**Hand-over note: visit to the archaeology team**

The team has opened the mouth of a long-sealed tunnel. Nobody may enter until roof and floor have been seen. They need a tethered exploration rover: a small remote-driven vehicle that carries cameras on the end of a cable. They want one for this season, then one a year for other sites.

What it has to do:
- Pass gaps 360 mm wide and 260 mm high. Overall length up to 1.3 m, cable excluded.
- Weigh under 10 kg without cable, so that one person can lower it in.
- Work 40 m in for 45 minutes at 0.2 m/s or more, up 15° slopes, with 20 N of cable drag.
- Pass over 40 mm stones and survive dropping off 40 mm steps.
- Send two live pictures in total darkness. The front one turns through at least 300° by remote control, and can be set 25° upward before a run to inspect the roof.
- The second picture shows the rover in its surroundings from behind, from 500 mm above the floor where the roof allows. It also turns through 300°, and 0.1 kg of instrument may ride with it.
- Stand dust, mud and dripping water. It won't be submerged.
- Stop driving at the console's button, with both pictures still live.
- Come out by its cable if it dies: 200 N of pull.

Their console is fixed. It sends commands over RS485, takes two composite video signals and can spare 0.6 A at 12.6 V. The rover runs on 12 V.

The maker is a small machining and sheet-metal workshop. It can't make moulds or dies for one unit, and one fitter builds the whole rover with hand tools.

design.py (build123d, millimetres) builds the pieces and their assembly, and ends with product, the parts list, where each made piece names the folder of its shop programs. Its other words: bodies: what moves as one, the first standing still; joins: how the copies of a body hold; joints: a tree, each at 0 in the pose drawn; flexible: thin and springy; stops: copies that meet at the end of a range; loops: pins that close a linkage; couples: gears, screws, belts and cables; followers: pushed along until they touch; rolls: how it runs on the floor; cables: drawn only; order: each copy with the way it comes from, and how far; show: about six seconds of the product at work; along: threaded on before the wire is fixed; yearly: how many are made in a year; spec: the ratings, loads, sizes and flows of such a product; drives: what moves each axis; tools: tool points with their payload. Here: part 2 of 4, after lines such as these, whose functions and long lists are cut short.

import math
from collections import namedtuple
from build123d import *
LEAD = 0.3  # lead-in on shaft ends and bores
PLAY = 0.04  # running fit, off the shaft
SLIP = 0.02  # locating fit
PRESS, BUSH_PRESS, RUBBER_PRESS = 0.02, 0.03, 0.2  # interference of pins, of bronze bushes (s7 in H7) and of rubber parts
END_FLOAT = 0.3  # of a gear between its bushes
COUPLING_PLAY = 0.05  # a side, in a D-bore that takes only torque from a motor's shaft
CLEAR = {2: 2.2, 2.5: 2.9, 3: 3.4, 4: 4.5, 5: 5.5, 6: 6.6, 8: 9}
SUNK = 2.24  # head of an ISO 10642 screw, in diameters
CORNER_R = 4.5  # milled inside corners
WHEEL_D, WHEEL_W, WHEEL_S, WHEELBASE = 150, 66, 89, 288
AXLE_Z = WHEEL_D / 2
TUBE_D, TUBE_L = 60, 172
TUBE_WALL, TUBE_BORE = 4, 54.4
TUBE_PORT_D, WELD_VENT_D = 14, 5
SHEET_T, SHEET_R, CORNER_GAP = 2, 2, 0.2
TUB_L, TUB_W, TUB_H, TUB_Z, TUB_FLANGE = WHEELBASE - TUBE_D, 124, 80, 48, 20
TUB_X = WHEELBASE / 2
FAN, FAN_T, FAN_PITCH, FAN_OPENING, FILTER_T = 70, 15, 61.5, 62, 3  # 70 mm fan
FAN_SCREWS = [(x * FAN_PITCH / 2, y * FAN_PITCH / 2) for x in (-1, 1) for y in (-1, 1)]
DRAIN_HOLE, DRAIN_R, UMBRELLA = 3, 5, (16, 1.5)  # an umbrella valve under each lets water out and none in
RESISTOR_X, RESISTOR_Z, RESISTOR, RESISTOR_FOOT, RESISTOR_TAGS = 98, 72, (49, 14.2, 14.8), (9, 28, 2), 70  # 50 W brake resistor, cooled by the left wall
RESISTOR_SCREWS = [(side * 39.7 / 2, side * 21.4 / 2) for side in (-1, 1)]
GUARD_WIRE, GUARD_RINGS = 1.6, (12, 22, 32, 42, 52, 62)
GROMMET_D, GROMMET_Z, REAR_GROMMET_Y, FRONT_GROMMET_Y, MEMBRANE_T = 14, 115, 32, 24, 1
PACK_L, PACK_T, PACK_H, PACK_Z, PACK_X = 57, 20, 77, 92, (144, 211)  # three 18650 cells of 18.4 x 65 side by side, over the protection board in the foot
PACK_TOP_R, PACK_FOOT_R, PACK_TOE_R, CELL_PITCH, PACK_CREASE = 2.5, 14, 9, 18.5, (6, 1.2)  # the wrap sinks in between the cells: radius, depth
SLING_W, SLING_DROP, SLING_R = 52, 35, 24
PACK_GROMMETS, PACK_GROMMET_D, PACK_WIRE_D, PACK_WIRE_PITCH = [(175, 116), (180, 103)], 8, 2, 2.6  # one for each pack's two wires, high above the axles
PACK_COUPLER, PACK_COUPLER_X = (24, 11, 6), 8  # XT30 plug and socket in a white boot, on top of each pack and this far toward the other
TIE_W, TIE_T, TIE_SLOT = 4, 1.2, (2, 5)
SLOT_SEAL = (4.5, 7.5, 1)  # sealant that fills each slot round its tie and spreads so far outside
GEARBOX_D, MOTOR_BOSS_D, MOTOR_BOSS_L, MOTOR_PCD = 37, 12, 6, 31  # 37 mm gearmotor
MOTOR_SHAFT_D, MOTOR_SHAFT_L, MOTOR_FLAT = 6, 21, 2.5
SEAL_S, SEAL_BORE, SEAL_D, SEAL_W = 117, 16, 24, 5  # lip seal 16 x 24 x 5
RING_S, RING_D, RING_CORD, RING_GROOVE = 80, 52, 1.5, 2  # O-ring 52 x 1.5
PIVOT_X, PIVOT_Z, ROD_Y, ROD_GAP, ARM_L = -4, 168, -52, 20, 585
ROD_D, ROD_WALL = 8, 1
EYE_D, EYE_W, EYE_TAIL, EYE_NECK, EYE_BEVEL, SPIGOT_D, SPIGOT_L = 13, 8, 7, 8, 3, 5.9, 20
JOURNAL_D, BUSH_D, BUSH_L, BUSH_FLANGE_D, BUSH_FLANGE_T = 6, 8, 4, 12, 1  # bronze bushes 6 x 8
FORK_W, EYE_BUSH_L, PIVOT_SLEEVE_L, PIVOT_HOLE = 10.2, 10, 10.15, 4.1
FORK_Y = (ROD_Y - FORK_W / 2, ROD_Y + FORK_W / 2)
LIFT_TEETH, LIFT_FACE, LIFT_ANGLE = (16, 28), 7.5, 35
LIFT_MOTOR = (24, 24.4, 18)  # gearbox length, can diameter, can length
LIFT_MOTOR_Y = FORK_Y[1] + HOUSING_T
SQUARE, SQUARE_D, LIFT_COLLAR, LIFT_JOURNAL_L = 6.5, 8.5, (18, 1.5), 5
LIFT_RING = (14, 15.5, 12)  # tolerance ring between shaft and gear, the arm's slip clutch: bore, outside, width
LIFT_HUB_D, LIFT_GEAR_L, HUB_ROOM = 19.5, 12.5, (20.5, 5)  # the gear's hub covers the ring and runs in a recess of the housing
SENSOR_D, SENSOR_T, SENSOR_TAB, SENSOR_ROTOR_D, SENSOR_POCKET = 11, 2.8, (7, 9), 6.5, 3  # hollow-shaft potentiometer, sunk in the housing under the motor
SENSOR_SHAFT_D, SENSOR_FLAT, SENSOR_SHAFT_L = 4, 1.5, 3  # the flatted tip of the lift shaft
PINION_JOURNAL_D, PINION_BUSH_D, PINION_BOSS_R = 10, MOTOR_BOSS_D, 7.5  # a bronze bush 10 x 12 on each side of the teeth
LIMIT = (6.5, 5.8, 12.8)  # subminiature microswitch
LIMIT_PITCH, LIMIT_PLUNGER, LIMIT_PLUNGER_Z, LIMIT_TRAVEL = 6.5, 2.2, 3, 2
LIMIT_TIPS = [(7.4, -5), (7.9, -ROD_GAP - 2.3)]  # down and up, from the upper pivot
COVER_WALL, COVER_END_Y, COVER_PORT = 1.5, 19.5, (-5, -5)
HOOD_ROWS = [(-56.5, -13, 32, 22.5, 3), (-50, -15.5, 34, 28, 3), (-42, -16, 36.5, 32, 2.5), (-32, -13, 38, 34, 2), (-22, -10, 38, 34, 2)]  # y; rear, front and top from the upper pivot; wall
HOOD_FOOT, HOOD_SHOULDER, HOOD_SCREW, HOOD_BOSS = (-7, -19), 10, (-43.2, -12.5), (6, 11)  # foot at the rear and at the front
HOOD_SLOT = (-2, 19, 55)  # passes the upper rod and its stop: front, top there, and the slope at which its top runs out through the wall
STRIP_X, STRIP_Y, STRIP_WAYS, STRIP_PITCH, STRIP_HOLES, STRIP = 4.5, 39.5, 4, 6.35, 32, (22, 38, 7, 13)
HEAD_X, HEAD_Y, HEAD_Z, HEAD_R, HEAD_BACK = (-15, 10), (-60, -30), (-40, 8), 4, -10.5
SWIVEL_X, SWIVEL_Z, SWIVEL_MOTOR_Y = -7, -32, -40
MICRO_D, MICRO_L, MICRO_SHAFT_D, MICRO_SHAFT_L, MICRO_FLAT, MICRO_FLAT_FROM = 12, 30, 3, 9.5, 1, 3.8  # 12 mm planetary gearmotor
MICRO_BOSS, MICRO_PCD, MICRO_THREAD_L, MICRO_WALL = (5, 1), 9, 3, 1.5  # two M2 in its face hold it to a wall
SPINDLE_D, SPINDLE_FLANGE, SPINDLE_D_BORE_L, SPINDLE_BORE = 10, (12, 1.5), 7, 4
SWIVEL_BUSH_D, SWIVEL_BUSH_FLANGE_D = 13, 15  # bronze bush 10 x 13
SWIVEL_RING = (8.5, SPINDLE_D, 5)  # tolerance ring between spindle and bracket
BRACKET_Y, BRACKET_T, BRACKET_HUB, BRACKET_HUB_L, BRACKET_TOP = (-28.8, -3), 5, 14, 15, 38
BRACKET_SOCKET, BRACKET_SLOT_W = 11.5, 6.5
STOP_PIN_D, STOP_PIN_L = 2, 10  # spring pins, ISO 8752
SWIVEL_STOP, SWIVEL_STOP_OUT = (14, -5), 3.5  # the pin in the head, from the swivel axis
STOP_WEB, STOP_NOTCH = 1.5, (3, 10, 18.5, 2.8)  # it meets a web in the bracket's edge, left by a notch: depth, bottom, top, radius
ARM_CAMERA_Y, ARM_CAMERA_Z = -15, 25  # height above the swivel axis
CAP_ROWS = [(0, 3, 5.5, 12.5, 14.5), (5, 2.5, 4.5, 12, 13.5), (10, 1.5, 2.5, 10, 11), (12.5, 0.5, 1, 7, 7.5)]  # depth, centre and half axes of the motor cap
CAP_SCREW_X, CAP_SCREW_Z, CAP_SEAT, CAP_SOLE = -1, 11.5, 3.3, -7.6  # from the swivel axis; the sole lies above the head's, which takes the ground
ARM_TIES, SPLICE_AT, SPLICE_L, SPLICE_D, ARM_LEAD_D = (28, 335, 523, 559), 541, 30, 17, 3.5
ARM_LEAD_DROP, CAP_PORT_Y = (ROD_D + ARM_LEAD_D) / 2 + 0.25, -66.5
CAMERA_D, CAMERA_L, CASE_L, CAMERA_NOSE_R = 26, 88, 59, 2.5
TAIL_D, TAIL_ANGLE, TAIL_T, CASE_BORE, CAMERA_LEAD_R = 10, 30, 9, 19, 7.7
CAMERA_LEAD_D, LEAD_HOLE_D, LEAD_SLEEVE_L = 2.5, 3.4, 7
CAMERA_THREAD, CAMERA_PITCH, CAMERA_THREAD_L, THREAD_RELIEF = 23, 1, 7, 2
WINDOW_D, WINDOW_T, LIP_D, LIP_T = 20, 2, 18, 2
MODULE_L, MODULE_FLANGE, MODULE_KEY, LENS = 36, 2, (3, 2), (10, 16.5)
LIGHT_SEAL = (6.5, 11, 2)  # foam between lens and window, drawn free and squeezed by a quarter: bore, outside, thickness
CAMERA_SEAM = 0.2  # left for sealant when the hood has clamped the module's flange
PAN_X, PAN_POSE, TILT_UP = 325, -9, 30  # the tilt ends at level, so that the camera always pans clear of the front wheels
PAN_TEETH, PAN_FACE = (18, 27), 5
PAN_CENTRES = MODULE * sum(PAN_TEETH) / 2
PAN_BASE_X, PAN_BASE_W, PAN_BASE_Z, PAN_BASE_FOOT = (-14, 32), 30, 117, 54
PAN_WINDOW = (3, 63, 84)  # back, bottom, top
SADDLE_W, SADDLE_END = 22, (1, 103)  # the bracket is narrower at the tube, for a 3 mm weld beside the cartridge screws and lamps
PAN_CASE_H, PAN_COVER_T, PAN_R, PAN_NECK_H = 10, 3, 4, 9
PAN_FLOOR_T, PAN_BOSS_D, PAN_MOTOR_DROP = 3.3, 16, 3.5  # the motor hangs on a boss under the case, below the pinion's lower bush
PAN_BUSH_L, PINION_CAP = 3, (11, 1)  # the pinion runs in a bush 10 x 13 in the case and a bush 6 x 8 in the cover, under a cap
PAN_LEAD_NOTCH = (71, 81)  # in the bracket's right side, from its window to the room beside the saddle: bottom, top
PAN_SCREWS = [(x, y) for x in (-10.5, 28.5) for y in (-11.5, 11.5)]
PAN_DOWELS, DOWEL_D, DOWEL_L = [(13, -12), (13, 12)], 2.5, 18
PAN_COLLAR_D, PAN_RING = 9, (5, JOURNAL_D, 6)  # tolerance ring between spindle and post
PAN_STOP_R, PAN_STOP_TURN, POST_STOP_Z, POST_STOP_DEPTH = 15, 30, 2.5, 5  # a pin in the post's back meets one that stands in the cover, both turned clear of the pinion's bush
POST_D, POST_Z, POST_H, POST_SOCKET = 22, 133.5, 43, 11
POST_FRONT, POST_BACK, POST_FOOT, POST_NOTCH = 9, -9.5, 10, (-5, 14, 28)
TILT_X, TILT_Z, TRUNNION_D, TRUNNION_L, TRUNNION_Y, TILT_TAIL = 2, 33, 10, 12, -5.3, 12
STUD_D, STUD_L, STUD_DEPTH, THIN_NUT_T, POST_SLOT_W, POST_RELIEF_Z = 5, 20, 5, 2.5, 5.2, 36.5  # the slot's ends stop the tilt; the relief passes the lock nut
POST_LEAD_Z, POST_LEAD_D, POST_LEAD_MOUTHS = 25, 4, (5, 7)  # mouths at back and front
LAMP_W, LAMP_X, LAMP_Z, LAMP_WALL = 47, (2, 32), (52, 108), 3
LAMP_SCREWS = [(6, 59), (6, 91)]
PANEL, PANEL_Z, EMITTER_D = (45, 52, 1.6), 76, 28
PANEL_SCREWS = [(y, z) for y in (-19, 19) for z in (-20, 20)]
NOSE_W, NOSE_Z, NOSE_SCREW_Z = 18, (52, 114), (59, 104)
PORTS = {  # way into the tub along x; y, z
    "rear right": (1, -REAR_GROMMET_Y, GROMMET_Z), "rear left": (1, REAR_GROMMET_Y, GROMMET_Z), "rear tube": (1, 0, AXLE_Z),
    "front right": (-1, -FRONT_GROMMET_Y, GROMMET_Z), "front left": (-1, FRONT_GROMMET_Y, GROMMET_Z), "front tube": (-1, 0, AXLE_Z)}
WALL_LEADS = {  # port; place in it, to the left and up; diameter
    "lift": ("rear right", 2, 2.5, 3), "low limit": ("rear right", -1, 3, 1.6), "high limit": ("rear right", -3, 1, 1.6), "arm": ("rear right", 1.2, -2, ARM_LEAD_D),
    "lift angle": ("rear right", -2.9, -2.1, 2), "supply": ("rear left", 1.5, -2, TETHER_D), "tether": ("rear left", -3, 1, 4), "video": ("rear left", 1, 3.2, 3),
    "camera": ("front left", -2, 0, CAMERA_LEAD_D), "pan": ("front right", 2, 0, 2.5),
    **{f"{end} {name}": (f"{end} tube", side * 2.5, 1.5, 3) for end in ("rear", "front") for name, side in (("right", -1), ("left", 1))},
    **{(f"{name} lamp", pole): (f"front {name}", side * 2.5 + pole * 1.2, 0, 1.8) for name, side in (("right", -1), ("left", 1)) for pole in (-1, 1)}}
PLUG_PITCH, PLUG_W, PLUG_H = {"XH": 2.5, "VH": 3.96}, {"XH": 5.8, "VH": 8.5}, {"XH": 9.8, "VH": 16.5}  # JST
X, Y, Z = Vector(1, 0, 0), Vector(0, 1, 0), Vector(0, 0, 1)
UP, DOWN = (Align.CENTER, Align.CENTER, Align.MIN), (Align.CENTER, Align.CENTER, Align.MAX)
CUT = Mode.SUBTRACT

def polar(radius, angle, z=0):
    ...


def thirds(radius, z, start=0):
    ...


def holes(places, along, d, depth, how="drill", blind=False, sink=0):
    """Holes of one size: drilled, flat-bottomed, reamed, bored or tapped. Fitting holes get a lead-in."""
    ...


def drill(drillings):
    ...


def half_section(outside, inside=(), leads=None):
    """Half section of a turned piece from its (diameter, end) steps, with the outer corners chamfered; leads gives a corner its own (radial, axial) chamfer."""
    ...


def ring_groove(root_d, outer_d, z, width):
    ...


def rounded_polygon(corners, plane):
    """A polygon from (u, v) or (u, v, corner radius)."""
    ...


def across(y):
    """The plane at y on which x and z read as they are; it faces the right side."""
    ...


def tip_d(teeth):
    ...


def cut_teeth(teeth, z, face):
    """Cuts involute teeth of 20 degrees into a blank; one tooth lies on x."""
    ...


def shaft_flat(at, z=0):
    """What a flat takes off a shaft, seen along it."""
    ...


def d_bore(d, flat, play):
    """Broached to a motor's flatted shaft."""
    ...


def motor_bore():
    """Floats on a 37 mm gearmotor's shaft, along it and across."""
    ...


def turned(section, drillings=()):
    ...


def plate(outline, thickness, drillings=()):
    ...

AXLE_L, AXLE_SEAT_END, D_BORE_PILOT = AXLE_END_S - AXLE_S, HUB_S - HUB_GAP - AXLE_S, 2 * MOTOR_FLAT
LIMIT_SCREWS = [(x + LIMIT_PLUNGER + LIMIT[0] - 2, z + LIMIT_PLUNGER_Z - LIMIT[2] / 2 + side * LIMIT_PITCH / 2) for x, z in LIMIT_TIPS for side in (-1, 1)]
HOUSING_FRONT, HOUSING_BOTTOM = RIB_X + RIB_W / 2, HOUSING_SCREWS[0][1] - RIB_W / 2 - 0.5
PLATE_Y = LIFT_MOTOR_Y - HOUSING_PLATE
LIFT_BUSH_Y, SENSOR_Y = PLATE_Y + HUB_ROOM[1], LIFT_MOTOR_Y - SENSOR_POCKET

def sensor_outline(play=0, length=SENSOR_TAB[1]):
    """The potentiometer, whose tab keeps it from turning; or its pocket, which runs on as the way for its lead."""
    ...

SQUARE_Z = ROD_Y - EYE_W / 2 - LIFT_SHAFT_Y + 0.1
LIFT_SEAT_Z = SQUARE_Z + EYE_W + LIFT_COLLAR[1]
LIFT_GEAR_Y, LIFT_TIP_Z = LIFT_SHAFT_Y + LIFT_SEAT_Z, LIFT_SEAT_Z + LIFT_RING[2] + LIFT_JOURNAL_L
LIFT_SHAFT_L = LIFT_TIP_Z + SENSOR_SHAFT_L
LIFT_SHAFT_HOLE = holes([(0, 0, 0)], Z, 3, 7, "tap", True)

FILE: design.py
def lift_shaft_section():
    journal = JOURNAL_D - PLAY
    return half_section([(journal, SQUARE_Z), (SQUARE_D, SQUARE_Z + EYE_W), (LIFT_COLLAR[0], LIFT_SEAT_Z), (LIFT_RING[0], LIFT_SEAT_Z + LIFT_RING[2]), (journal, LIFT_TIP_Z),
                         (SENSOR_SHAFT_D - PLAY, LIFT_SHAFT_L)])


def square_outline():
    with BuildSketch(Plane.XY.offset(SQUARE_Z)) as square:
        Rectangle(SQUARE - PLAY, SQUARE - PLAY)
    return square.sketch


def sensor_flat():
    return shaft_flat(SENSOR_FLAT - PLAY / 2, LIFT_TIP_Z)


def make_lift_shaft():
    """It turns with the arm, behind the clutch, so the potentiometer on its tip reads true after a slip."""
    with BuildPart() as shaft:
        revolve(lift_shaft_section(), Axis.Z)
        with BuildSketch(Plane.XY.offset(SQUARE_Z)):
            Circle(SQUARE_D)
            Rectangle(SQUARE - PLAY, SQUARE - PLAY, mode=CUT)
        extrude(amount=EYE_W, mode=CUT)
        extrude(sensor_flat(), SENSOR_SHAFT_L, mode=CUT)
        drill(LIFT_SHAFT_HOLE)
    return shaft.part


def lift_gear_section(bore=LIFT_RING[1]):
    return half_section([(tip_d(LIFT_TEETH[1]), LIFT_FACE), (LIFT_HUB_D, LIFT_GEAR_L)], [(bore, LIFT_GEAR_L)])


def make_lift_gear():
    with BuildPart() as gear:
        revolve(lift_gear_section(), Axis.Z)
        cut_teeth(LIFT_TEETH[1], 0, LIFT_FACE)
    return gear.part


PINION_FACE = PLATE_Y - FORK_Y[1] - END_FLOAT
PINION_Y, PINION_L = FORK_Y[1] + END_FLOAT / 2 - BUSH_L, PINION_FACE + 2 * BUSH_L


def lift_pinion_section(journal=PINION_JOURNAL_D - PLAY):
    return half_section([(journal, BUSH_L), (tip_d(LIFT_TEETH[0]), BUSH_L + PINION_FACE), (journal, PINION_L)], [(D_BORE_PILOT, PINION_L)])


def make_lift_pinion():
    """Its own two journals take the tooth force; the motor's shaft only turns it."""
    with BuildPart() as pinion:
        revolve(lift_pinion_section(), Axis.Z)
        extrude(motor_bore(), PINION_L, mode=CUT)
        cut_teeth(LIFT_TEETH[0], BUSH_L, PINION_FACE)
    return pinion.part


EYE_BORE = holes([(0, -EYE_W / 2, EYE_TAIL)], Y, BUSH_D, EYE_W, "ream")
EYE_PILOT = holes([(0, -EYE_W / 2, EYE_TAIL)], Y, SQUARE, EYE_W)


def eye_section(tail=LEAD):
    """The root eyes keep a square tail, which works a limit switch; the head's are bevelled to clear the swivel motor."""
    return half_section([(EYE_D, EYE_TAIL + EYE_NECK), (SPIGOT_D, EYE_TAIL + EYE_NECK + SPIGOT_L)], leads={(EYE_D, EYE_TAIL + EYE_NECK): (1.5, 1.5), (EYE_D, 0): (tail, tail)})


def eye_flats():
    with BuildSketch() as flats:
        Rectangle(3 * EYE_D, EYE_W)
    return flats.sketch


def eye_blank(tail=LEAD):
    revolve(eye_section(tail), Axis.Z)
    extrude(eye_flats(), EYE_TAIL + EYE_NECK + SPIGOT_L, mode=Mode.INTERSECT)


def make_head_eye():
    with BuildPart() as eye:
        eye_blank(EYE_BEVEL)
        drill(EYE_BORE)
    return eye.part


def make_root_eye():
    with BuildPart() as eye:
        eye_blank()
        drill(EYE_BORE)
    return eye.part


def make_drive_eye():
    with BuildPart() as eye:
        eye_blank()
        with Locations((0, 0, EYE_TAIL)):
            Box(SQUARE, EYE_D, SQUARE, mode=CUT)
    return eye.part


ROD_L = ARM_L - 2 * EYE_NECK


def make_rod():
    with BuildPart() as rod:
        with BuildSketch():
            Circle(ROD_D / 2)
            Circle(ROD_D / 2 - ROD_WALL, mode=CUT)
        extrude(amount=ROD_L)
    return rod.part


def pivot_sleeve_section():
    return half_section([(JOURNAL_D - PLAY, PIVOT_SLEEVE_L)], [(PIVOT_HOLE, PIVOT_SLEEVE_L)], {(PIVOT_HOLE, z): (0, 0) for z in (0, PIVOT_SLEEVE_L)})


def make_pivot_sleeve():
    return turned(pivot_sleeve_section())


def make_motor_cover():
    gearbox_l, can_d, _ = LIFT_MOTOR
    big, small, length = GEARBOX_D / 2 + 0.3, can_d / 2 + 0.5, COVER_END_Y - LIFT_MOTOR_Y
    wide, narrow = big + COVER_WALL, small + COVER_WALL
    with BuildPart() as cover:
        revolve(rounded_polygon([(big, LEAD), (wide, LEAD), (wide, gearbox_l - 8), (wide + 0.8, gearbox_l - 7), (wide + 0.4, gearbox_l + 2, 2.5), (narrow + 2.5, gearbox_l + 5, 3), (narrow + 1.5, gearbox_l + 13), (narrow + 0.7, gearbox_l + 13.5),
                                 (narrow + 0.2, length, 4), (0, length), (0, length - COVER_WALL), (small, length - COVER_WALL, 2.5), (small, gearbox_l + 1), (small + 1, gearbox_l), (big, gearbox_l)], Plane.XZ), Axis.Z)
        drill(holes([(COVER_PORT[0], -COVER_PORT[1], length)], -Z, 5, 2 * COVER_WALL))
    return cover.part


def hood_body(hollow):
    """The gear hood's outside, or the room in it: arches on upright skirts."""
    arches = []
    for k, (y, rear, front, top, thickness) in enumerate(HOOD_ROWS):
        wall, past = hollow * thickness, 0.01 * hollow * ((k == len(HOOD_ROWS) - 1) - (k == 0))
        with BuildSketch(across(y + past)) as arch:
            with BuildLine():
                crown = EllipticalCenterArc(((rear + front) / 2, HOOD_SHOULDER), (front - rear) / 2 - wall, top - HOOD_SHOULDER - wall, start_angle=0, arc_size=180)
                Polyline(crown @ 1, (rear + wall, HOOD_FOOT[0] - wall), (front - wall, HOOD_FOOT[1] - wall), crown @ 0)
            make_face()
        arches.append(arch.sketch.face().outer_wire())
    return Solid.make_loft(arches)


def make_gear_hood():
    outside, room = hood_body(False), hood_body(True)
    slot_front, slot_top, slope = HOOD_SLOT
    with BuildPart() as hood:
        add(outside)
        add(room, mode=CUT)
        with Locations(Plane((HOUSING_FRONT, *HOOD_SCREW), z_dir=X)):
            Cylinder(HOOD_BOSS[0] / 2, HOOD_BOSS[1], align=UP)
        drill(holes([(HOUSING_FRONT, *HOOD_SCREW)], X, CLEAR[3], HOOD_BOSS[1]))
        extrude(rounded_polygon([(slot_front, -ROD_GAP), (slot_front, slot_top), (-ROD_GAP, slot_top + (ROD_GAP + slot_front) * math.tan(math.radians(slope))), (-ROD_GAP, -ROD_GAP)],
                                across(FORK_Y[0] - 1)), FORK_W + 2, dir=Y, mode=CUT)
    return hood.part


# ---------------------------------------------------------------- Head and cameras

def micro_screws(face):
    """The small gearmotor's two screws; face is the plane that their heads lie on."""
    return [face.from_local_coords((0, side * MICRO_PCD / 2)) for side in (-1, 1)]


def micro_wall_holes(face):
    return holes([face.origin], -face.z_dir, MICRO_BOSS[0] + SLIP, MICRO_WALL, "ream") + holes(micro_screws(face), -face.z_dir, CLEAR[2], MICRO_WALL)


SWIVEL_BUSH_Y, PIVOT_THREAD_L = HEAD_Y[1] - BUSH_L, 22.5
SWIVEL_WALL = Plane((SWIVEL_X, SWIVEL_MOTOR_Y + MICRO_WALL, SWIVEL_Z), X, Y)
SWIVEL_STOP_AT = Vector(SWIVEL_X + SWIVEL_STOP[0], HEAD_Y[1], SWIVEL_Z + SWIVEL_STOP[1])
HEAD_PIVOTS = [(0, HEAD_Y[0], z) for z in (0, -ROD_GAP)]
HEAD_HOLES = (holes(HEAD_PIVOTS, Y, PIVOT_HOLE, FORK_Y[0] - HEAD_Y[0]) + holes(HEAD_PIVOTS, Y, 4, PIVOT_THREAD_L, "tap", True)
              + holes([(SWIVEL_X, HEAD_Y[0], SWIVEL_Z)], Y, MICRO_D + 0.2, SWIVEL_MOTOR_Y - HEAD_Y[0], "flat", True)
              + holes([(SWIVEL_X, HEAD_Y[1], SWIVEL_Z)], -Y, SWIVEL_BUSH_D, HEAD_Y[1] - SWIVEL_WALL.origin.Y, "bore", True) + micro_wall_holes(SWIVEL_WALL)
              + holes([SWIVEL_STOP_AT], -Y, STOP_PIN_D, STOP_PIN_L - SWIVEL_STOP_OUT, "ream", True)
              + holes([(SWIVEL_X + CAP_SCREW_X, HEAD_Y[0], SWIVEL_Z + CAP_SCREW_Z)], Y, 2.5, FORK_Y[0] - HEAD_Y[0] + 0.2, "tap", True))


def head_outline():
    return rounded_polygon([(x, z, HEAD_R) for x, z in zip((HEAD_X[0], HEAD_X[1], HEAD_X[1], HEAD_X[0]), (HEAD_Z[0], HEAD_Z[0], HEAD_Z[1], HEAD_Z[1]))], across(HEAD_Y[0]))


def head_fork():
    (right, left), (low, high) = FORK_Y, (HEAD_Z[0] - FORK_W, HEAD_Z[1] + FORK_W)
    return rounded_polygon([(right, low), (left, low), (left, high), (right, high)], Plane.YZ.offset(HEAD_BACK))


def make_head():
    with BuildPart() as head:
        extrude(head_outline(), HEAD_Y[1] - HEAD_Y[0], dir=Y)
        extrude(head_fork(), HEAD_X[1] - HEAD_BACK, dir=X, mode=CUT)
        drill(HEAD_HOLES)
    return head.part


SPINDLE_Y, SWIVEL_RING_Y = SWIVEL_BUSH_Y - SPINDLE_FLANGE[1] - 0.1, BRACKET_Y[0] + BRACKET_SOCKET - SWIVEL_RING[2]
SPINDLE_L = BRACKET_Y[0] + BRACKET_SOCKET + 1 - SPINDLE_Y


def swivel_spindle_section():
    return half_section([SPINDLE_FLANGE, (SPINDLE_D - PLAY, SWIVEL_RING_Y - SPINDLE_Y), (SWIVEL_RING[0], SPINDLE_L)], [(0, SPINDLE_D_BORE_L), (SPINDLE_BORE, SPINDLE_L)])


def micro_bore(play=SLIP):
    return d_bore(MICRO_SHAFT_D, MICRO_FLAT, play)


def micro_pilot(depth):
    """The largest hole that lies inside that bore."""
    return holes([X * (MICRO_FLAT - MICRO_SHAFT_D / 2) / 2], Z, MICRO_FLAT + MICRO_SHAFT_D / 2, depth)


def make_swivel_spindle():
    with BuildPart() as spindle:
        revolve(swivel_spindle_section(), Axis.Z)
        extrude(micro_bore(), SPINDLE_D_BORE_L, mode=CUT)
    return spindle.part


BRACKET_BACK = -BRACKET_HUB / 2
BRACKET_HOLES = (holes([(0, BRACKET_Y[0], 0)], Y, SPINDLE_D, BRACKET_SOCKET, "ream", True)
                 + holes([(BRACKET_BACK + BRACKET_T, ARM_CAMERA_Y, ARM_CAMERA_Z)], -X, CLEAR[5], BRACKET_T))
SWIVEL_RANGE = [math.degrees(math.atan2(*SWIVEL_STOP) - math.asin(x / math.hypot(*SWIVEL_STOP))) - turn
                for x, turn in ((BRACKET_BACK - STOP_PIN_D / 2, 360), (BRACKET_BACK + STOP_WEB + STOP_PIN_D / 2, 0))]


def bracket_outline():
    """The camera bracket seen from the front, with the slot that lets the camera's lead in from the side."""
    (right, left), slot_z, half = BRACKET_Y, ARM_CAMERA_Z - CAMERA_LEAD_R - 0.5, BRACKET_SLOT_W / 2
    with BuildSketch(Plane.YZ.offset(BRACKET_BACK)) as bracket:
        add(rounded_polygon([(right, BRACKET_BACK), (left, BRACKET_BACK, 2), (left, BRACKET_TOP, 2), (right, BRACKET_TOP, 2)], Plane.XY))
        with Locations((ARM_CAMERA_Y - half, slot_z)):
            SlotOverall(left - right, BRACKET_SLOT_W, align=(Align.MIN, Align.CENTER), mode=CUT)
    return bracket.sketch


def bracket_hub():
    right, low, high = BRACKET_Y[0], BRACKET_BACK, -BRACKET_BACK
    return rounded_polygon([(right, low), (right + BRACKET_HUB_L, low), (right + BRACKET_HUB_L, high, 2), (right, high)], Plane.YZ.offset(BRACKET_BACK))


def stop_notch():
    (depth, low, high, radius), edge = STOP_NOTCH, BRACKET_Y[0]
    return rounded_polygon([(edge - BRACKET_T, low), (edge + depth, low, radius), (edge + depth, high, radius), (edge - BRACKET_T, high)], Plane.YZ.offset(BRACKET_BACK + STOP_WEB))


def make_camera_bracket():
    with BuildPart() as bracket:
        extrude(bracket_outline(), BRACKET_T, dir=X)
        extrude(bracket_hub(), BRACKET_HUB, dir=X)
        extrude(stop_notch(), BRACKET_T, dir=X, mode=CUT)
        drill(BRACKET_HOLES)
    return bracket.part


def make_swivel_cap():
    with BuildPart() as cap:
        for depth, x, z, half_x, half_z in CAP_ROWS:
            with BuildSketch(Plane.XZ.offset(depth)), Locations((x, z)):
                Ellipse(half_x, half_z)
        loft()
        split(bisect_by=Plane.XY.offset(CAP_SOLE))
        room = MICRO_L - (SWIVEL_MOTOR_Y - HEAD_Y[0]) + 0.5
        drill(holes([(0, 0, 0)], -Y, MICRO_D + 0.3, room) + holes([(-SWIVEL_X, 0, -ROD_GAP - SWIVEL_Z)], -Y, 9, 3.5) + holes([(0, CAP_PORT_Y - HEAD_Y[0], 0)], X, 4, 2 * MICRO_D))
        drill(holes([(CAP_SCREW_X, 0, CAP_SCREW_Z)], -Y, CLEAR[2.5], CAP_SEAT) + holes([(CAP_SCREW_X, -CAP_SEAT, CAP_SCREW_Z)], -Y, 5, room))
    return cap.part


TAIL_CONE = ((CAMERA_D - TAIL_D) / 2, (CAMERA_D - TAIL_D) / 2 * math.tan(math.radians(TAIL_ANGLE)))
CASE_END, HOOD_L = CASE_L + CAMERA_THREAD_L, CAMERA_L - CASE_L - CAMERA_SEAM
CASE_THREAD = holes([(0, 0, 0)], Z, 5, TAIL_T, "tap")
CASE_LEAD_HOLE = holes([(CAMERA_LEAD_R, 0, 0)], Z, LEAD_HOLE_D, TAIL_T + 1, "flat")
CASE_RELIEF_D, HOOD_RELIEF_D = CAMERA_THREAD - 1.5, CAMERA_THREAD + 0.3


def case_section():
    return half_section([(CAMERA_D, CASE_L), (CAMERA_THREAD, CASE_END)], [(0, TAIL_T), (CASE_BORE, CASE_END)], {(CAMERA_D, 0): TAIL_CONE, (CAMERA_THREAD, CASE_END): (0.7, 0.7)})


def key_notch():
    with BuildSketch(Plane.XY.offset(CASE_END)) as notch, Locations((CAMERA_D / 2, 0)):
        Rectangle(CAMERA_D - 2 * MODULE_KEY[0], MODULE_KEY[0])
    return notch.sketch


def make_camera_case():
    with BuildPart() as case:
        revolve(case_section(), Axis.Z)
        ring_groove(CASE_RELIEF_D, CAMERA_D, CASE_L, THREAD_RELIEF)
        extrude(key_notch(), -MODULE_KEY[1], mode=CUT)
        drill(CASE_THREAD + CASE_LEAD_HOLE)
    return case.part


HOOD_SEAT = CAMERA_THREAD_L + MODULE_FLANGE - CAMERA_SEAM


def hood_section(bore=CAMERA_THREAD):
    lead = LEAD + (CAMERA_THREAD - bore) / 2
    section = half_section([(CAMERA_D, HOOD_L)], [(bore, HOOD_SEAT), (WINDOW_D, HOOD_L - LIP_T), (LIP_D, HOOD_L)],
                           {(CAMERA_D, HOOD_L): (0, 0), (LIP_D, HOOD_L - LIP_T): (0, 0), (bore, 0): (lead, lead)})
    return section.face().fillet_2d(CAMERA_NOSE_R, [section.vertices().sort_by_distance((CAMERA_D / 2, 0, HOOD_L))[0]])


def make_camera_hood():
    with BuildPart() as hood:
        revolve(hood_section(), Axis.Z)
        ring_groove(HOOD_RELIEF_D, WINDOW_D, HOOD_SEAT - THREAD_RELIEF, THREAD_RELIEF)
    return hood.part


def light_seal_outline():
    with BuildSketch() as seal:
        Circle(LIGHT_SEAL[1] / 2)
        Circle(LIGHT_SEAL[0] / 2, mode=CUT)
    return seal.sketch


def make_light_seal():
    """Keeps what the window reflects of the infrared LEDs out of the lens."""
    return plate(light_seal_outline(), LIGHT_SEAL[2])


# ---------------------------------------------------------------- Front camera unit and lamps; x is measured from the pan axis

def pan_bracket_outline():
    (rear, front), (back, low, high) = PAN_BASE_X, PAN_WINDOW
    with BuildSketch(Plane.XZ) as bracket:
        add(rounded_polygon([(rear, PAN_BASE_FOOT), (front, PAN_BASE_FOOT, 2), (front, low), (back, low, CORNER_R), (back, high, CORNER_R), (front, high), (front, PAN_BASE_Z), (rear, PAN_BASE_Z)], Plane.XY))
        with Locations((WHEELBASE - PAN_X, AXLE_Z)):
            Circle(TUBE_D / 2, mode=CUT)
    return bracket.sketch


PAN_MOTOR_ROOM = MICRO_D + 0.5
PAN_BRACKET_HOLES = (holes([Z * PAN_BASE_Z], -Z, BUSH_D, BUSH_L + 2, "ream", True) + holes([(PAN_CENTRES, 0, PAN_BASE_Z)], -Z, PAN_MOTOR_ROOM, PAN_BASE_Z - PAN_WINDOW[2])
                     + holes([(x, y, PAN_BASE_Z) for x, y in PAN_SCREWS], -Z, 2.5, 8, "tap", True) + holes([(x, y, PAN_BASE_Z) for x, y in PAN_DOWELS], -Z, DOWEL_D - PRESS, 4, "ream", True)
                     + holes([(PAN_CENTRES, 0, PAN_BASE_Z)], -Z, PAN_BOSS_D + 0.5, PAN_MOTOR_DROP + 0.5, "flat", True)
                     + holes([(PAN_BASE_X[1], 0, NOSE_SCREW_Z[1])], -X, 3, PAN_BASE_X[1] - PAN_CENTRES - PAN_MOTOR_ROOM / 2 + 0.5, "tap")
                     + holes([(PAN_BASE_X[1], 0, NOSE_SCREW_Z[0])], -X, 3, 7, "tap", True)
                     + [hole for side in (-1, 1) for hole in holes([(x, side * PAN_BASE_W / 2, z) for x, z in LAMP_SCREWS], Y * -side, 4, 9.5, "tap", True)])


def pan_outline():
    with BuildSketch() as outline, Locations((sum(PAN_BASE_X) / 2, 0)):
        RectangleRounded(PAN_BASE_X[1] - PAN_BASE_X[0], PAN_BASE_W, PAN_R)
    return outline.sketch


def saddle_relief(side):
    (front, top), rear, low = SADDLE_END, PAN_BASE_X[0] - SADDLE_W, PAN_BASE_FOOT - SADDLE_W
    return rounded_polygon([(rear, low), (front, low), (front, top, CORNER_R), (rear, top)], across(side * SADDLE_W / 2))


def lead_notch():
    """The pan motor's lead is laid into it from the side, plug and all; the lamp housing then covers it."""
    (low, high), rear, front = PAN_LEAD_NOTCH, SADDLE_END[0] - CORNER_R, PAN_BASE_X[1]
    return rounded_polygon([(rear, low, CORNER_R), (front, low), (front, high), (rear, high, CORNER_R)], across(-SADDLE_W / 2))


def make_pan_bracket():
    with BuildPart() as bracket:
        extrude(pan_bracket_outline(), PAN_BASE_W / 2, both=True)
        for side in (-1, 1):
            extrude(saddle_relief(side), PAN_BASE_W, dir=Y * side, mode=CUT)
        extrude(lead_notch(), PAN_BASE_W, dir=-Y, mode=CUT)
        with BuildSketch(Plane.XY.offset(PAN_BASE_Z)):
            Circle(2 * PAN_BASE_W)
            add(pan_outline(), mode=CUT)
        extrude(amount=-PAN_NECK_H, mode=CUT)
        drill(PAN_BRACKET_HOLES)
    return bracket.part


def pan_gear_room():
    with BuildSketch(Plane.XY.offset(PAN_FLOOR_T)) as room:
        for x, teeth in zip((PAN_CENTRES, 0), PAN_TEETH):
            with Locations((x, 0)):
                Circle(tip_d(teeth) / 2 + 0.6)
    return room.sketch


def pan_fixing_holes(top):
    return holes([(x, y, top) for x, y in PAN_SCREWS], -Z, CLEAR[2.5], top) + holes([(x, y, top) for x, y in PAN_DOWELS], -Z, DOWEL_D + SLIP, top, "ream")


PAN_WALL = Plane.XY.shift_origin((PAN_CENTRES, 0, 0)).offset(MICRO_WALL - PAN_MOTOR_DROP)

PAN_FLOOR_HOLES = (holes([(PAN_CENTRES, 0, PAN_FLOOR_T)], -Z, SWIVEL_BUSH_D, PAN_FLOOR_T - PAN_WALL.origin.Z, "bore", True)
                   + holes([Z * PAN_FLOOR_T], -Z, BUSH_FLANGE_D + 0.5, PAN_FLOOR_T, "flat"))
PAN_WALL_HOLES = micro_wall_holes(PAN_WALL)


def pan_boss():
    with BuildSketch() as boss, Locations((PAN_CENTRES, 0)):
        Circle(PAN_BOSS_D / 2)
    return boss.sketch


def make_pan_case():
    with BuildPart() as case:
        extrude(pan_outline(), PAN_CASE_H)
        extrude(pan_boss(), -PAN_MOTOR_DROP)
        extrude(pan_gear_room(), PAN_CASE_H, mode=CUT)
        drill(pan_fixing_holes(PAN_CASE_H) + PAN_FLOOR_HOLES + PAN_WALL_HOLES)
    return case.part


PAN_COVER_HOLES = (pan_fixing_holes(PAN_COVER_T) + holes([(0, 0, 0), (PAN_CENTRES, 0, 0)], Z, BUSH_D, PAN_COVER_T, "ream")
                   + holes([polar(PAN_STOP_R, PAN_STOP_TURN, PAN_COVER_T)], -Z, STOP_PIN_D, PAN_COVER_T, "ream"))
PAN_SWING = 180 - math.degrees(math.asin(STOP_PIN_D / PAN_STOP_R))


def make_pan_cover():
    return plate(pan_outline(), PAN_COVER_T, PAN_COVER_HOLES)


PAN_GEAR_FOOT = PAN_BASE_Z - BUSH_L
PAN_TEETH_Z = BUSH_L + PAN_CASE_H - BUSH_FLANGE_T - END_FLOAT - PAN_FACE
PAN_RING_Z, PAN_SPINDLE_L = POST_Z + POST_SOCKET - PAN_RING[2] - PAN_GEAR_FOOT, POST_Z + POST_SOCKET + 1 - PAN_GEAR_FOOT


def pan_gear_section():
    journal = JOURNAL_D - PLAY
    return half_section([(journal, BUSH_L + BUSH_FLANGE_T), (PAN_COLLAR_D, PAN_TEETH_Z), (tip_d(PAN_TEETH[1]), PAN_TEETH_Z + PAN_FACE), (journal, PAN_RING_Z), (PAN_RING[0], PAN_SPINDLE_L)],
                        leads={(journal, PAN_RING_Z): (0, 0)})


def make_pan_gear():
    with BuildPart() as gear:
        revolve(pan_gear_section(), Axis.Z)
        cut_teeth(PAN_TEETH[1], PAN_TEETH_Z, PAN_FACE)
    return gear.part


PAN_PINION_FACE = PAN_CASE_H - PAN_FLOOR_T - END_FLOAT
PAN_PINION_Z, PAN_PINION_L, PAN_D_BORE_L = PAN_FLOOR_T + END_FLOAT / 2 - PAN_BUSH_L, PAN_PINION_FACE + 2 * PAN_BUSH_L, 6
PAN_PINION_ROOM = holes([Z * PAN_PINION_L], -Z, SPINDLE_BORE - 0.5, PAN_PINION_L - PAN_D_BORE_L, "flat", True)


def pan_pinion_section():
    return half_section([(SPINDLE_D - PLAY, PAN_BUSH_L), (tip_d(PAN_TEETH[0]), PAN_BUSH_L + PAN_PINION_FACE), (JOURNAL_D - PLAY, PAN_PINION_L)])


def make_pan_pinion():
    """Its own two journals take the tooth force; the motor's shaft floats in its D-bore and only turns it."""
    with BuildPart() as pinion:
        revolve(pan_pinion_section(), Axis.Z)
        drill(PAN_PINION_ROOM)
        extrude(micro_bore(COUPLING_PLAY), PAN_D_BORE_L, mode=CUT)
        cut_teeth(PAN_TEETH[0], PAN_BUSH_L, PAN_PINION_FACE)
    return pinion.part


POST_SOCKET_HOLE = holes([(0, 0, 0)], Z, JOURNAL_D, POST_SOCKET, "ream", True)
POST_LEAD_MOUTH = holes([(POST_FRONT, 0, POST_LEAD_Z)], -X, POST_LEAD_D, POST_LEAD_D, sink=POST_LEAD_MOUTHS[1])
POST_HOLES = (holes([(TILT_X, POST_D / 2, TILT_Z)], -Y, TRUNNION_D, POST_D / 2 - TRUNNION_Y + 0.2, "bore", True) + holes([(POST_BACK, 0, TILT_Z)], X, 6, TILT_X - POST_BACK - 3, "tap")
              + holes([polar(-POST_D / 2, PAN_STOP_TURN, POST_STOP_Z)], polar(1, PAN_STOP_TURN), STOP_PIN_D, POST_STOP_DEPTH, "ream", True)
              + holes([(POST_NOTCH[0], 0, POST_LEAD_Z)], X, POST_LEAD_D, POST_FRONT - POST_NOTCH[0], sink=POST_LEAD_MOUTHS[0]))
POST_RELIEF_X = TILT_X + TRUNNION_D / 2
POST_FLATS = [(x, low, POST_H + POST_D / 2) for x, low in ((POST_FRONT, POST_FOOT), (POST_RELIEF_X, POST_RELIEF_Z), (POST_BACK, POST_NOTCH[1]))] + [POST_NOTCH]  # x, bottom, top


def post_section():
    return half_section([(POST_D, POST_H)], leads={(POST_D, POST_H): (0.8, 0.8)})


def post_flat(x, low, high):
    return rounded_polygon([(-POST_D, low), (POST_D, low), (POST_D, high), (-POST_D, high)], Plane.YZ.offset(x))


def post_slot():
    tilt = math.radians(TILT_UP)
    low, high = TILT_Z - STUD_D / 2, TILT_Z + (POST_RELIEF_X - TILT_X) * math.tan(tilt) + STUD_D / 2 / math.cos(tilt)
    with BuildSketch(Plane.YZ.offset(TILT_X)) as slot, Locations((0, (low + high) / 2)):
        SlotOverall(high - low, POST_SLOT_W, rotation=90)
    return slot.sketch


def make_post():
    with BuildPart() as post:
        revolve(post_section(), Axis.Z)
        for flat in POST_FLATS:
            extrude(post_flat(*flat), POST_D, dir=X * math.copysign(1, flat[0]), mode=CUT)
        extrude(post_slot(), POST_D, dir=X, mode=CUT)
        drill(POST_SOCKET_HOLE + POST_HOLES + POST_LEAD_MOUTH)
    return post.part


TRUNNION_HOLE = holes([(TRUNNION_D / 2, 0, -TRUNNION_Y)], -X, STUD_D, STUD_DEPTH + 1.3, "tap", True)


def trunnion_section():
    return half_section([(TRUNNION_D - PLAY, TRUNNION_L)])


def make_trunnion():
    return turned(trunnion_section(), TRUNNION_HOLE)


def nose_outline():
    with BuildSketch() as nose:
        with Locations((0, sum(NOSE_Z) / 2)):
            RectangleRounded(NOSE_W, NOSE_Z[1] - NOSE_Z[0], 2)
        with Locations(*[(0, z) for z in NOSE_SCREW_Z]):
            Circle(CLEAR[3] / 2, mode=CUT)
    return nose.sketch


def make_nose_plate():
    return plate(nose_outline(), SHEET_T)


LAMP_PORT_Z, LAMP_PORT_WAY, LAMP_ROOM_X = 92, Vector(-4, 0, 1).normalized(), 12


def make_lamp_housing():
    (back, front), (low, high) = LAMP_X, LAMP_Z
    with BuildPart() as lamp:
        extrude(rounded_polygon([(back, low, 3), (front, low), (front, high - 5), (front - 14, high, 20), (back - 8, high, 12), (back - 20, high - 8, 1), (back - 14, high - 13, 2), (back, high - 13, 2)], Plane.XZ), LAMP_W / 2, both=True)
        with BuildSketch(Plane.YZ.offset(LAMP_ROOM_X)), Locations((0, PANEL_Z)):
            RectangleRounded(LAMP_W - 2 * LAMP_WALL, PANEL[1] - 3 * LAMP_WALL, 2)
            with Locations(*PANEL_SCREWS):
                Circle(4, mode=CUT)
        extrude(amount=front - LAMP_ROOM_X, mode=CUT)
        drill(holes([(x, LAMP_W / 2, z) for x, z in LAMP_SCREWS], -Y, CLEAR[4], LAMP_W) + holes([(front, y, PANEL_Z + z) for y, z in PANEL_SCREWS], -X, 2.3, 10))
        drill(holes([(front - 2, 0, LAMP_PORT_Z)], LAMP_PORT_WAY, 5, 2 * (front - back)))
    return lamp.part


# ---------------------------------------------------------------- Bought parts

def hexagon(across_flats, z, height, mode=Mode.ADD):
    with BuildSketch(Plane.XY.offset(z)) as shape:
        RegularPolygon(across_flats / 2, 6, major_radius=False)
    extrude(shape.sketch, height, mode=mode)


def shank(d, length):
    with Locations((0, 0, -length)):
        Cone(0.39 * d, d / 2, 0.12 * d, align=UP)
    Cylinder(d / 2, length - 0.12 * d, align=DOWN)


def cap_screw(d, length):
    head, key = {2: (3.8, 1.5), 2.5: (4.5, 2), 3: (5.5, 2.5), 4: (7, 3), 5: (8.5, 4), 8: (13, 6)}[d]
    with BuildPart() as screw:
        Cylinder(head / 2, d, align=UP)
        chamfer(screw.edges().sort_by(Axis.Z)[-1], 0.09 * d)
        shank(d, length)
        hexagon(key, 0.45 * d, d, CUT)
    return screw.part


def domed_screw(d, length, head, height, key):
    with BuildPart() as screw:
        with BuildSketch(Plane.XZ):
            with BuildLine():
                Polyline((0.7 * key, height), (0, height), (0, 0), (head / 2, 0), (head / 2, 0.15 * height))
                RadiusArc((0.7 * key, height), (head / 2, 0.15 * height), 0.6 * head)
            make_face()
        revolve(axis=Axis.Z)
        shank(d, length)
        hexagon(key, 0.4 * height, height, CUT)
    return screw.part


def button_screw(d, length):
    return domed_screw(d, length, 1.9 * d, 0.55 * d, {3: 2, 4: 2.5, 5: 3}[d])


def sunk_screw(d, length):
    with BuildPart() as screw:
        shank(d, length)
        Cone(d / 2, SUNK * d / 2, (SUNK - 1) * d / 2, align=DOWN)
        hexagon({3: 2, 4: 2.5}[d], -0.44 * d, d, CUT)
    return screw.part


def hex_bolt(d, length):
    flats, height = {3: (5.5, 2), 4: (7, 2.8), 6: (10, 4)}[d]
    with BuildPart() as bolt:
        hexagon(flats, 0, height)
        shank(d, length)
    return bolt.part


def set_screw(d, length):
    with BuildPart() as screw:
        shank(d, length)
        hexagon(d / 2, -0.5 * d, d, CUT)
    return screw.part


def nut(d, nylon=False):
    flats, height, overall = {3: (5.5, 2.4, 4), 4: (7, 3.2, 5), 5: (8, THIN_NUT_T, THIN_NUT_T), 6: (10, 5.2, 7), 8: (13, 6.8, 9.2)}[d]  # the M5 is a thin nut
    with BuildPart() as body:
        hexagon(flats, 0, height)
        revolve(half_section([(1.16 * flats, height)], leads={(1.16 * flats, z): (0.08 * flats, 0.05 * flats) for z in (0, height)}), Axis.Z, mode=Mode.INTERSECT)
        if nylon:
            Cylinder(0.47 * flats, overall, align=UP)
        Cylinder(d / 2, overall, align=UP, mode=CUT)
    return body.part


def stepped(steps, bore=0, start=0):
    """A round bought part from (diameter, length) steps."""
    with BuildPart() as body:
        for d, length in steps:
            with Locations((0, 0, start)):
                Cylinder(d / 2, length, align=UP)
            start += length
        if bore:
            Hole(bore / 2)
    return body.part


def flanged_bush(bore, outside, flange_d):
    return stepped([(flange_d, BUSH_FLANGE_T), (outside + BUSH_PRESS, BUSH_L)], bore, -BUSH_FLANGE_T)


def tolerance_ring(bore, outside, width):
    return stepped([(outside + PRESS, width)], bore - PRESS)


def port_place(port):
    """On the outside of the end wall, looking into the tub."""
    way, y, z = PORTS[port]
    return facing((TUB_X - way * TUB_L / 2, y, z), X * way, Y * way)


def grommet(port):
    """A split grommet, or at a tube a split bushing, whose membrane is pierced for each lead and closes round it; the slit that lets the leads in shuts in the hole and isn't drawn"""
    way, d = PORTS[port][0], TUBE_PORT_D if "tube" in port else GROMMET_D
    steps, start = ([(d + RUBBER_PRESS, TUBE_WALL + SHEET_T), (d + 3, 1.5)], -TUBE_WALL) if "tube" in port else ([(d + 4, 2), (d, SHEET_T), (d + 1.6, 2)], -2)
    with BuildPart() as body:
        add(stepped(steps, d - 3, start))
        with BuildSketch(Plane.XY.offset(SHEET_T / 2)):
            Circle(d / 2 - 1)
            for _, left, up, lead_d in (lead for lead in WALL_LEADS.values() if lead[0] == port):
                with Locations((way * left, up)):
                    Circle(lead_d / 2, mode=CUT)
        extrude(amount=MEMBRANE_T / 2, both=True)
    return body.part


def pack_grommet():
    """A blind grommet whose membrane closes round each of a pack's two wires."""
    with BuildPart() as body:
        add(stepped([(PACK_GROMMET_D + 3, 1.5), (PACK_GROMMET_D, SHEET_T), (PACK_GROMMET_D + 1.6, 1.5)], PACK_GROMMET_D - 2.4, -1.5))
        with BuildSketch(Plane.XY.offset(SHEET_T / 2)):
            Circle(PACK_GROMMET_D / 2 - 1)
            with GridLocations(0, PACK_WIRE_PITCH, 1, 2):
                Circle(PACK_WIRE_D / 2, mode=CUT)
        extrude(amount=MEMBRANE_T / 2, both=True)
    return body.part


def slot_seal():
    """Sealant round a tie, in its slot and on the outside of the wall."""
    with BuildPart() as seal:
        Box(*TIE_SLOT, SHEET_T, align=UP)
        Box(*SLOT_SEAL, align=DOWN)
        Box(TIE_T, TIE_W, 4 * SHEET_T, mode=CUT)
    return seal.part


def drain_valve():
    """The umbrella lies on the underside of the floor, over the drain holes; the stem's bulb holds it."""
    (d, thickness), stem = UMBRELLA, DRAIN_HOLE / 2
    return turned(rounded_polygon([(0, -thickness), (d / 4, -thickness), (d / 2, -0.5), (d / 2, 0), (stem, 0), (stem, SHEET_T), (stem + 0.6, SHEET_T), (stem - 0.5, SHEET_T + 2.5), (0, SHEET_T + 2.5)], Plane.XZ))


def brake_resistor():
    (length, width, height), (foot_l, span, foot_t) = RESISTOR, RESISTOR_FOOT
    with BuildPart() as body:
        Box(length, width, height, align=UP)
        fillet(body.edges().filter_by(Axis.X).group_by(Axis.Z)[-1], 4)
        with Locations(*[(x, math.copysign(span / 4, y)) for x, y in RESISTOR_SCREWS]):
            Box(foot_l, span / 2, foot_t, align=UP)
        with Locations((0, 0, height / 2)):
            Cylinder(1.25, RESISTOR_TAGS, rotation=(0, 90, 0))
        drill(holes(RESISTOR_SCREWS, Z, 3.2, foot_t))
    return body.part


def angle_sensor():
    with BuildPart() as sensor:
        extrude(sensor_outline(), SENSOR_T, dir=Y)
        drill(holes([Y * SENSOR_Y], Y, SENSOR_ROTOR_D + 0.1, SENSOR_T))
    return sensor.part


def sensor_rotor():
    with BuildPart() as rotor:
        Cylinder(SENSOR_ROTOR_D / 2, SENSOR_T, align=UP)
        extrude(d_bore(SENSOR_SHAFT_D, SENSOR_FLAT, 0), SENSOR_T, mode=CUT)
    return rotor.part


def o_ring():
    with BuildPart() as ring:
        Torus((RING_D + RING_CORD) / 2, RING_CORD / 2)
    return ring.part


def lip_seal():
    outer, inner = (SEAL_D + RUBBER_PRESS) / 2, SEAL_BORE / 2
    return turned(rounded_polygon([(outer, 0), (outer, SEAL_W - LEAD), (outer - LEAD, SEAL_W), (inner + 1, SEAL_W), (inner - 0.1, 1.5), (inner + 1, 0.5), (inner + 2, SEAL_W - 1.2), (outer - 1.2, SEAL_W - 1.2), (outer - 1.2, 0)], Plane.XZ))


def gearmotor(gearbox_l, can_d, can_l):
    """37 mm gearmotor: its face on z = 0, the boss above it."""
    with BuildPart() as motor:
        Cylinder(GEARBOX_D / 2, gearbox_l, align=DOWN)
        Cylinder(can_d / 2, gearbox_l + can_l, align=DOWN)
        Cylinder(MOTOR_BOSS_D / 2, MOTOR_BOSS_L, align=UP)
        chamfer(motor.edges().filter_by(GeomType.CIRCLE).filter_by(lambda edge: edge.radius > MOTOR_BOSS_D and edge.center().Z in (0, -gearbox_l - can_l)), 0.5)
        with Locations((-can_d / 2 + 5, 0, -gearbox_l - can_l)):
            Box(5, 8, 1.5, align=DOWN)
        drill(holes(thirds(MOTOR_PCD / 2, 0), -Z, 3, 6) + holes([Z * MOTOR_BOSS_L], -Z, MOTOR_SHAFT_D + 0.06, 2 * MOTOR_BOSS_L))
    return motor.part


def motor_shaft(d, length, flat, flat_from):
    with BuildPart() as shaft:
        Cylinder(d / 2, length, align=UP)
        chamfer(shaft.edges().sort_by(Axis.Z)[-1], LEAD)
        Cylinder(d / 2, d - 0.1, align=DOWN)
        extrude(shaft_flat(flat, flat_from), length, mode=CUT)
    return shaft.part


def micro_gearmotor():
    with BuildPart() as motor:
        Cylinder(MICRO_D / 2, MICRO_L, align=DOWN)
        Cylinder(MICRO_BOSS[0] / 2, MICRO_BOSS[1], align=UP)
        chamfer(motor.edges().filter_by(GeomType.CIRCLE).sort_by(Axis.Z)[-1], LEAD)
        drill(holes([Z * MICRO_BOSS[1]], -Z, MICRO_SHAFT_D + 0.06, MICRO_BOSS[1] + MICRO_SHAFT_D) + holes(micro_screws(Plane.XY), -Z, 2, MICRO_THREAD_L))
    return motor.part


def limit_switch():
    """Sealed microswitch: the origin is the plunger's tip, on the face that is screwed down."""
    with BuildPart() as switch:
        with Locations((LIMIT_PLUNGER, 0, LIMIT_PLUNGER_Z)):
            Box(*LIMIT, align=(Align.MIN, Align.MIN, Align.MAX))
        drill(holes([(x - LIMIT_TIPS[0][0], 0, z - LIMIT_TIPS[0][1]) for x, z in LIMIT_SCREWS[:2]], Y, CLEAR[2], LIMIT[1]) + holes([(LIMIT_PLUNGER, 4, 0)], X, 1.7, LIMIT_TRAVEL + 1.1))
    return switch.part


def camera_module():
    with BuildPart() as module:
        Cylinder(CASE_BORE / 2 - 0.1, MODULE_L, align=DOWN)
        Cylinder(WINDOW_D / 2 + 0.7, MODULE_FLANGE, align=UP)
        Box(WINDOW_D / 2 + 0.5, MODULE_KEY[0] - 0.1, MODULE_KEY[1] - 0.2, align=(Align.MIN, Align.CENTER, Align.MAX))
        Cylinder(LENS[0] / 2, LENS[1], align=UP)
        with Locations((0, 0, LENS[1])):
            Cone(1.5, 3, 1.5, align=DOWN, mode=CUT)
    return module.part


def led_ring():
    with BuildPart() as ring:
        Cylinder(WINDOW_D / 2 - 0.3, 1, align=UP)
        Hole(LENS[0] / 2)
        with PolarLocations(7.3, 10):
            Cylinder(1.5, 4.5, align=UP)
    return ring.part


def fan():
    with BuildPart() as body:
        with BuildSketch():
            RectangleRounded(FAN, FAN, 4)
            Circle(FAN / 2 - 1.5, mode=CUT)
            with Locations(*FAN_SCREWS):
                Circle(CLEAR[4] / 2, mode=CUT)
        extrude(amount=FAN_T)
        Cylinder(14, FAN_T - 1, align=UP)
        with PolarLocations(0, 2):
            Box(FAN - 2, 3, 1.5, align=UP)
        with PolarLocations(22, 7), Locations((0, 0, FAN_T / 2 + 0.5)):
            Box(19, 15, 1, rotation=(35, 0, 0))
    return body.part


def fan_filter():
    with BuildPart() as screen:
        with BuildSketch():
            RectangleRounded(FAN, FAN, 4)
            with GridLocations(11, 11, 5, 5):
                Rectangle(10, 10, mode=CUT)
            with Locations(*FAN_SCREWS):
                Circle(CLEAR[4] / 2, mode=CUT)
        extrude(amount=FILTER_T)
    return screen.part


def fan_guard():
    with BuildPart() as guard:
        with BuildSketch():
            for turn in (-45, 45):
                Rectangle(FAN_PITCH * math.sqrt(2), GUARD_WIRE, rotation=turn)
            with Locations(*FAN_SCREWS):
                Circle(CLEAR[4] / 2 + GUARD_WIRE)
                Circle(CLEAR[4] / 2, mode=CUT)
        extrude(amount=GUARD_WIRE)
        with Locations((0, 0, 1.3 * GUARD_WIRE)):
            for d in GUARD_RINGS:
                Torus(d / 2, GUARD_WIRE / 2)
    return guard.part


def pack_body(grow=0):
    """The pack's wrap, or a skin this far outside it; its back lies on y = 0."""
    half_l, half_h, out = PACK_L / 2 + grow + 0.02, PACK_H / 2 + grow, -PACK_T - grow - 0.02
    with BuildPart() as body:
        with BuildSketch(), Locations((0, -PACK_T / 2)):
            SlotOverall(PACK_L + 2 * grow, PACK_T + 2 * grow)
        extrude(amount=half_h, both=True)
        fillet(body.faces().sort_by(Axis.Z)[-1].edges(), PACK_TOP_R)
        extrude(rounded_polygon([(-half_l, -half_h, PACK_FOOT_R + grow), (half_l, -half_h, PACK_FOOT_R + grow), (half_l, PACK_H), (-half_l, PACK_H)], Plane.XZ), PACK_L, both=True, mode=Mode.INTERSECT)
        extrude(rounded_polygon([(out, -half_h, PACK_TOE_R + grow), (PACK_T, -half_h), (PACK_T, PACK_H), (out, PACK_H)], Plane.YZ), PACK_L, both=True, mode=Mode.INTERSECT)
    return body.part


def battery_pack():
    crease_r, crease = PACK_CREASE
    with BuildPart() as pack:
        add(pack_body())
        with Locations((0, -PACK_T / 2)), GridLocations(CELL_PITCH, PACK_T + 2 * (crease_r - crease), 2, 2):
            Cylinder(crease_r, 2 * PACK_H, mode=CUT)
        with Locations((0, -PACK_T / 4, -PACK_H / 2)):
            Cylinder(3.5, 1, align=DOWN)  # the bung of its charging socket
    return pack.part


def pack_coupler():
    """Plug and socket, pushed together in their boot; the pack's half has the shrouded contacts."""
    with BuildPart() as coupler:
        Box(*PACK_COUPLER, align=UP)
        fillet(coupler.edges().filter_by(Axis.X), 2.5)
    return coupler.part


def tie_head(at):
    with Locations(at):
        Box(TIE_W, TIE_W, TIE_W + 1.5)


def pack_tie():
    """A cable tie round a pack and through two slots of the wall."""
    def loop(grow):
        half, out, back = PACK_L / 2 + grow, -PACK_T - grow, SHEET_T + grow
        return rounded_polygon([(-half, out, PACK_T / 2 + grow), (half, out, PACK_T / 2 + grow), (half, back), (-half, back)], Plane.XY)

    with BuildPart() as tie:
        extrude(loop(TIE_T), TIE_W / 2, both=True)
        extrude(loop(0), TIE_W, both=True, mode=CUT)
        tie_head((CELL_PITCH, -PACK_T - TIE_W / 2 - 0.1, 0))
    return tie.part


def pack_sling():
    """A cable tie that hangs from the other and cups the pack's foot."""
    with BuildSketch(Plane.XZ.offset(PACK_T / 2)) as strap:
        for inset, mode in ((0, Mode.ADD), (TIE_W, CUT)):
            half, low, radius = SLING_W / 2 - inset, inset - SLING_DROP, SLING_R - inset
            add(rounded_polygon([(-half, low, radius), (half, low, radius), (half, -TIE_W / 2), (-half, -TIE_W / 2)], Plane.XY), mode=mode)
    with BuildPart() as sling:
        extrude(strap.sketch, PACK_T, dir=-Y)
        add(pack_body(TIE_T), mode=Mode.INTERSECT)
        tie_head((0, -PACK_T - 1, TIE_W / 2 - SLING_DROP))
        add(pack_body(), mode=CUT)
    return sling.part


def bundle_tie(first_d, second_d, apart, tail=0):
    """A cable tie round two things that lie along z; the second lies toward +x, with the tie's head and what is left of its tail."""
    def loop(grow):
        lean = math.degrees(math.acos((first_d - second_d) / 2 / apart))
        a, b = first_d / 2 + grow, second_d / 2 + grow
        with BuildSketch() as shape:
            with BuildLine():
                first = ThreePointArc(polar(a, lean), (-a, 0), polar(a, -lean))
                second = ThreePointArc(X * apart + polar(b, -lean), (apart + b, 0), X * apart + polar(b, lean))
                Line(first @ 1, second @ 0)
                Line(second @ 1, first @ 0)
            make_face()
        return shape.sketch

    with BuildPart() as tie:
        extrude(loop(TIE_T), TIE_W / 2, both=True)
        head = X * (apart + second_d / 2 + TIE_W / 2 + 0.1)
        tie_head(head)
        if tail:
            with Locations(head):
                Box(tail + TIE_W / 2, TIE_T, TIE_W - 1, align=(Align.MIN, Align.CENTER, Align.CENTER))
        extrude(loop(0), TIE_W, both=True, mode=CUT)
    return tie.part


def splice():
    with BuildPart() as body:
        with Locations((3, 0, 0)):
            Cylinder(SPLICE_D / 2, SPLICE_L)
        fillet(body.edges().filter_by(GeomType.CIRCLE), 4)
        Cylinder(ROD_D / 2 + 0.03, SPLICE_L, mode=CUT)
    return body.part


def terminal_strip():
    width, length, base, height = STRIP
    with BuildPart() as strip:
        Box(width, length, base, align=UP)
        with GridLocations(0, STRIP_PITCH, 1, STRIP_WAYS + 1):
            Box(width, 1.2, height, align=UP)
        with Locations((0, 0, base)), GridLocations(width / 2, STRIP_PITCH, 2, STRIP_WAYS):
            Cylinder(2.2, 2.5, align=UP)
        drill(holes([(0, side * STRIP_HOLES / 2, 0) for side in (-1, 1)], Z, CLEAR[3], base) + holes([(0, side * STRIP_HOLES / 2, base) for side in (-1, 1)], Z, 5.8, height))
    return strip.part


def block(length, width, height, radius):
    with BuildPart() as body:
        Box(length, width, height, align=UP)
        fillet(body.edges().filter_by(Axis.Z), radius)
    return body.part


def rocker_switch():
    with BuildPart() as switch:
        Box(21, 15, 2, align=UP)
        Box(16.6, 10, 4, align=UP)
        Box(19, 12.7, 11, align=DOWN)
        with GridLocations(7, 0, 2, 1):
            Box(0.8, 4.8, 17.1, align=DOWN)
        with Locations((0, 0, -SHEET_T)):
            Box(20, 6, 1.5, align=DOWN)
    return switch.part


def lamp_panel():
    with BuildPart() as panel:
        Box(*PANEL, align=UP)
        drill(holes(PANEL_SCREWS, Z, 3.1, PANEL[2]))
    return panel.part


def plug(series, ways):
    """A JST header with its keyed plug in it."""
    with BuildPart() as body:
        Box((ways + 0.96 * (series == "XH")) * PLUG_PITCH[series], PLUG_W[series], 0.7 * PLUG_H[series], align=UP)
        Box(ways * PLUG_PITCH[series], 0.7 * PLUG_W[series], PLUG_H[series], align=UP)
    return body.part


# ---------------------------------------------------------------- Where things lie

def facing(at, way, x_dir=None):
    return Plane(Vector(at), x_dir=x_dir, z_dir=way).location


def rise(z):
    return Pos(0, 0, z)


WORLD, FLIP, RADIAL = Rot(0, 0, 90), Rot(180, 0, 0), Rot(0, 90, 0)
CORNERS = {"rear right": (0, -1), "rear left": (0, 1), "front right": (WHEELBASE, -1), "front left": (WHEELBASE, 1)}
TUBES = [Pos(0, 0, AXLE_Z) * Rot(0, 0, 180), Pos(WHEELBASE, 0, AXLE_Z)]
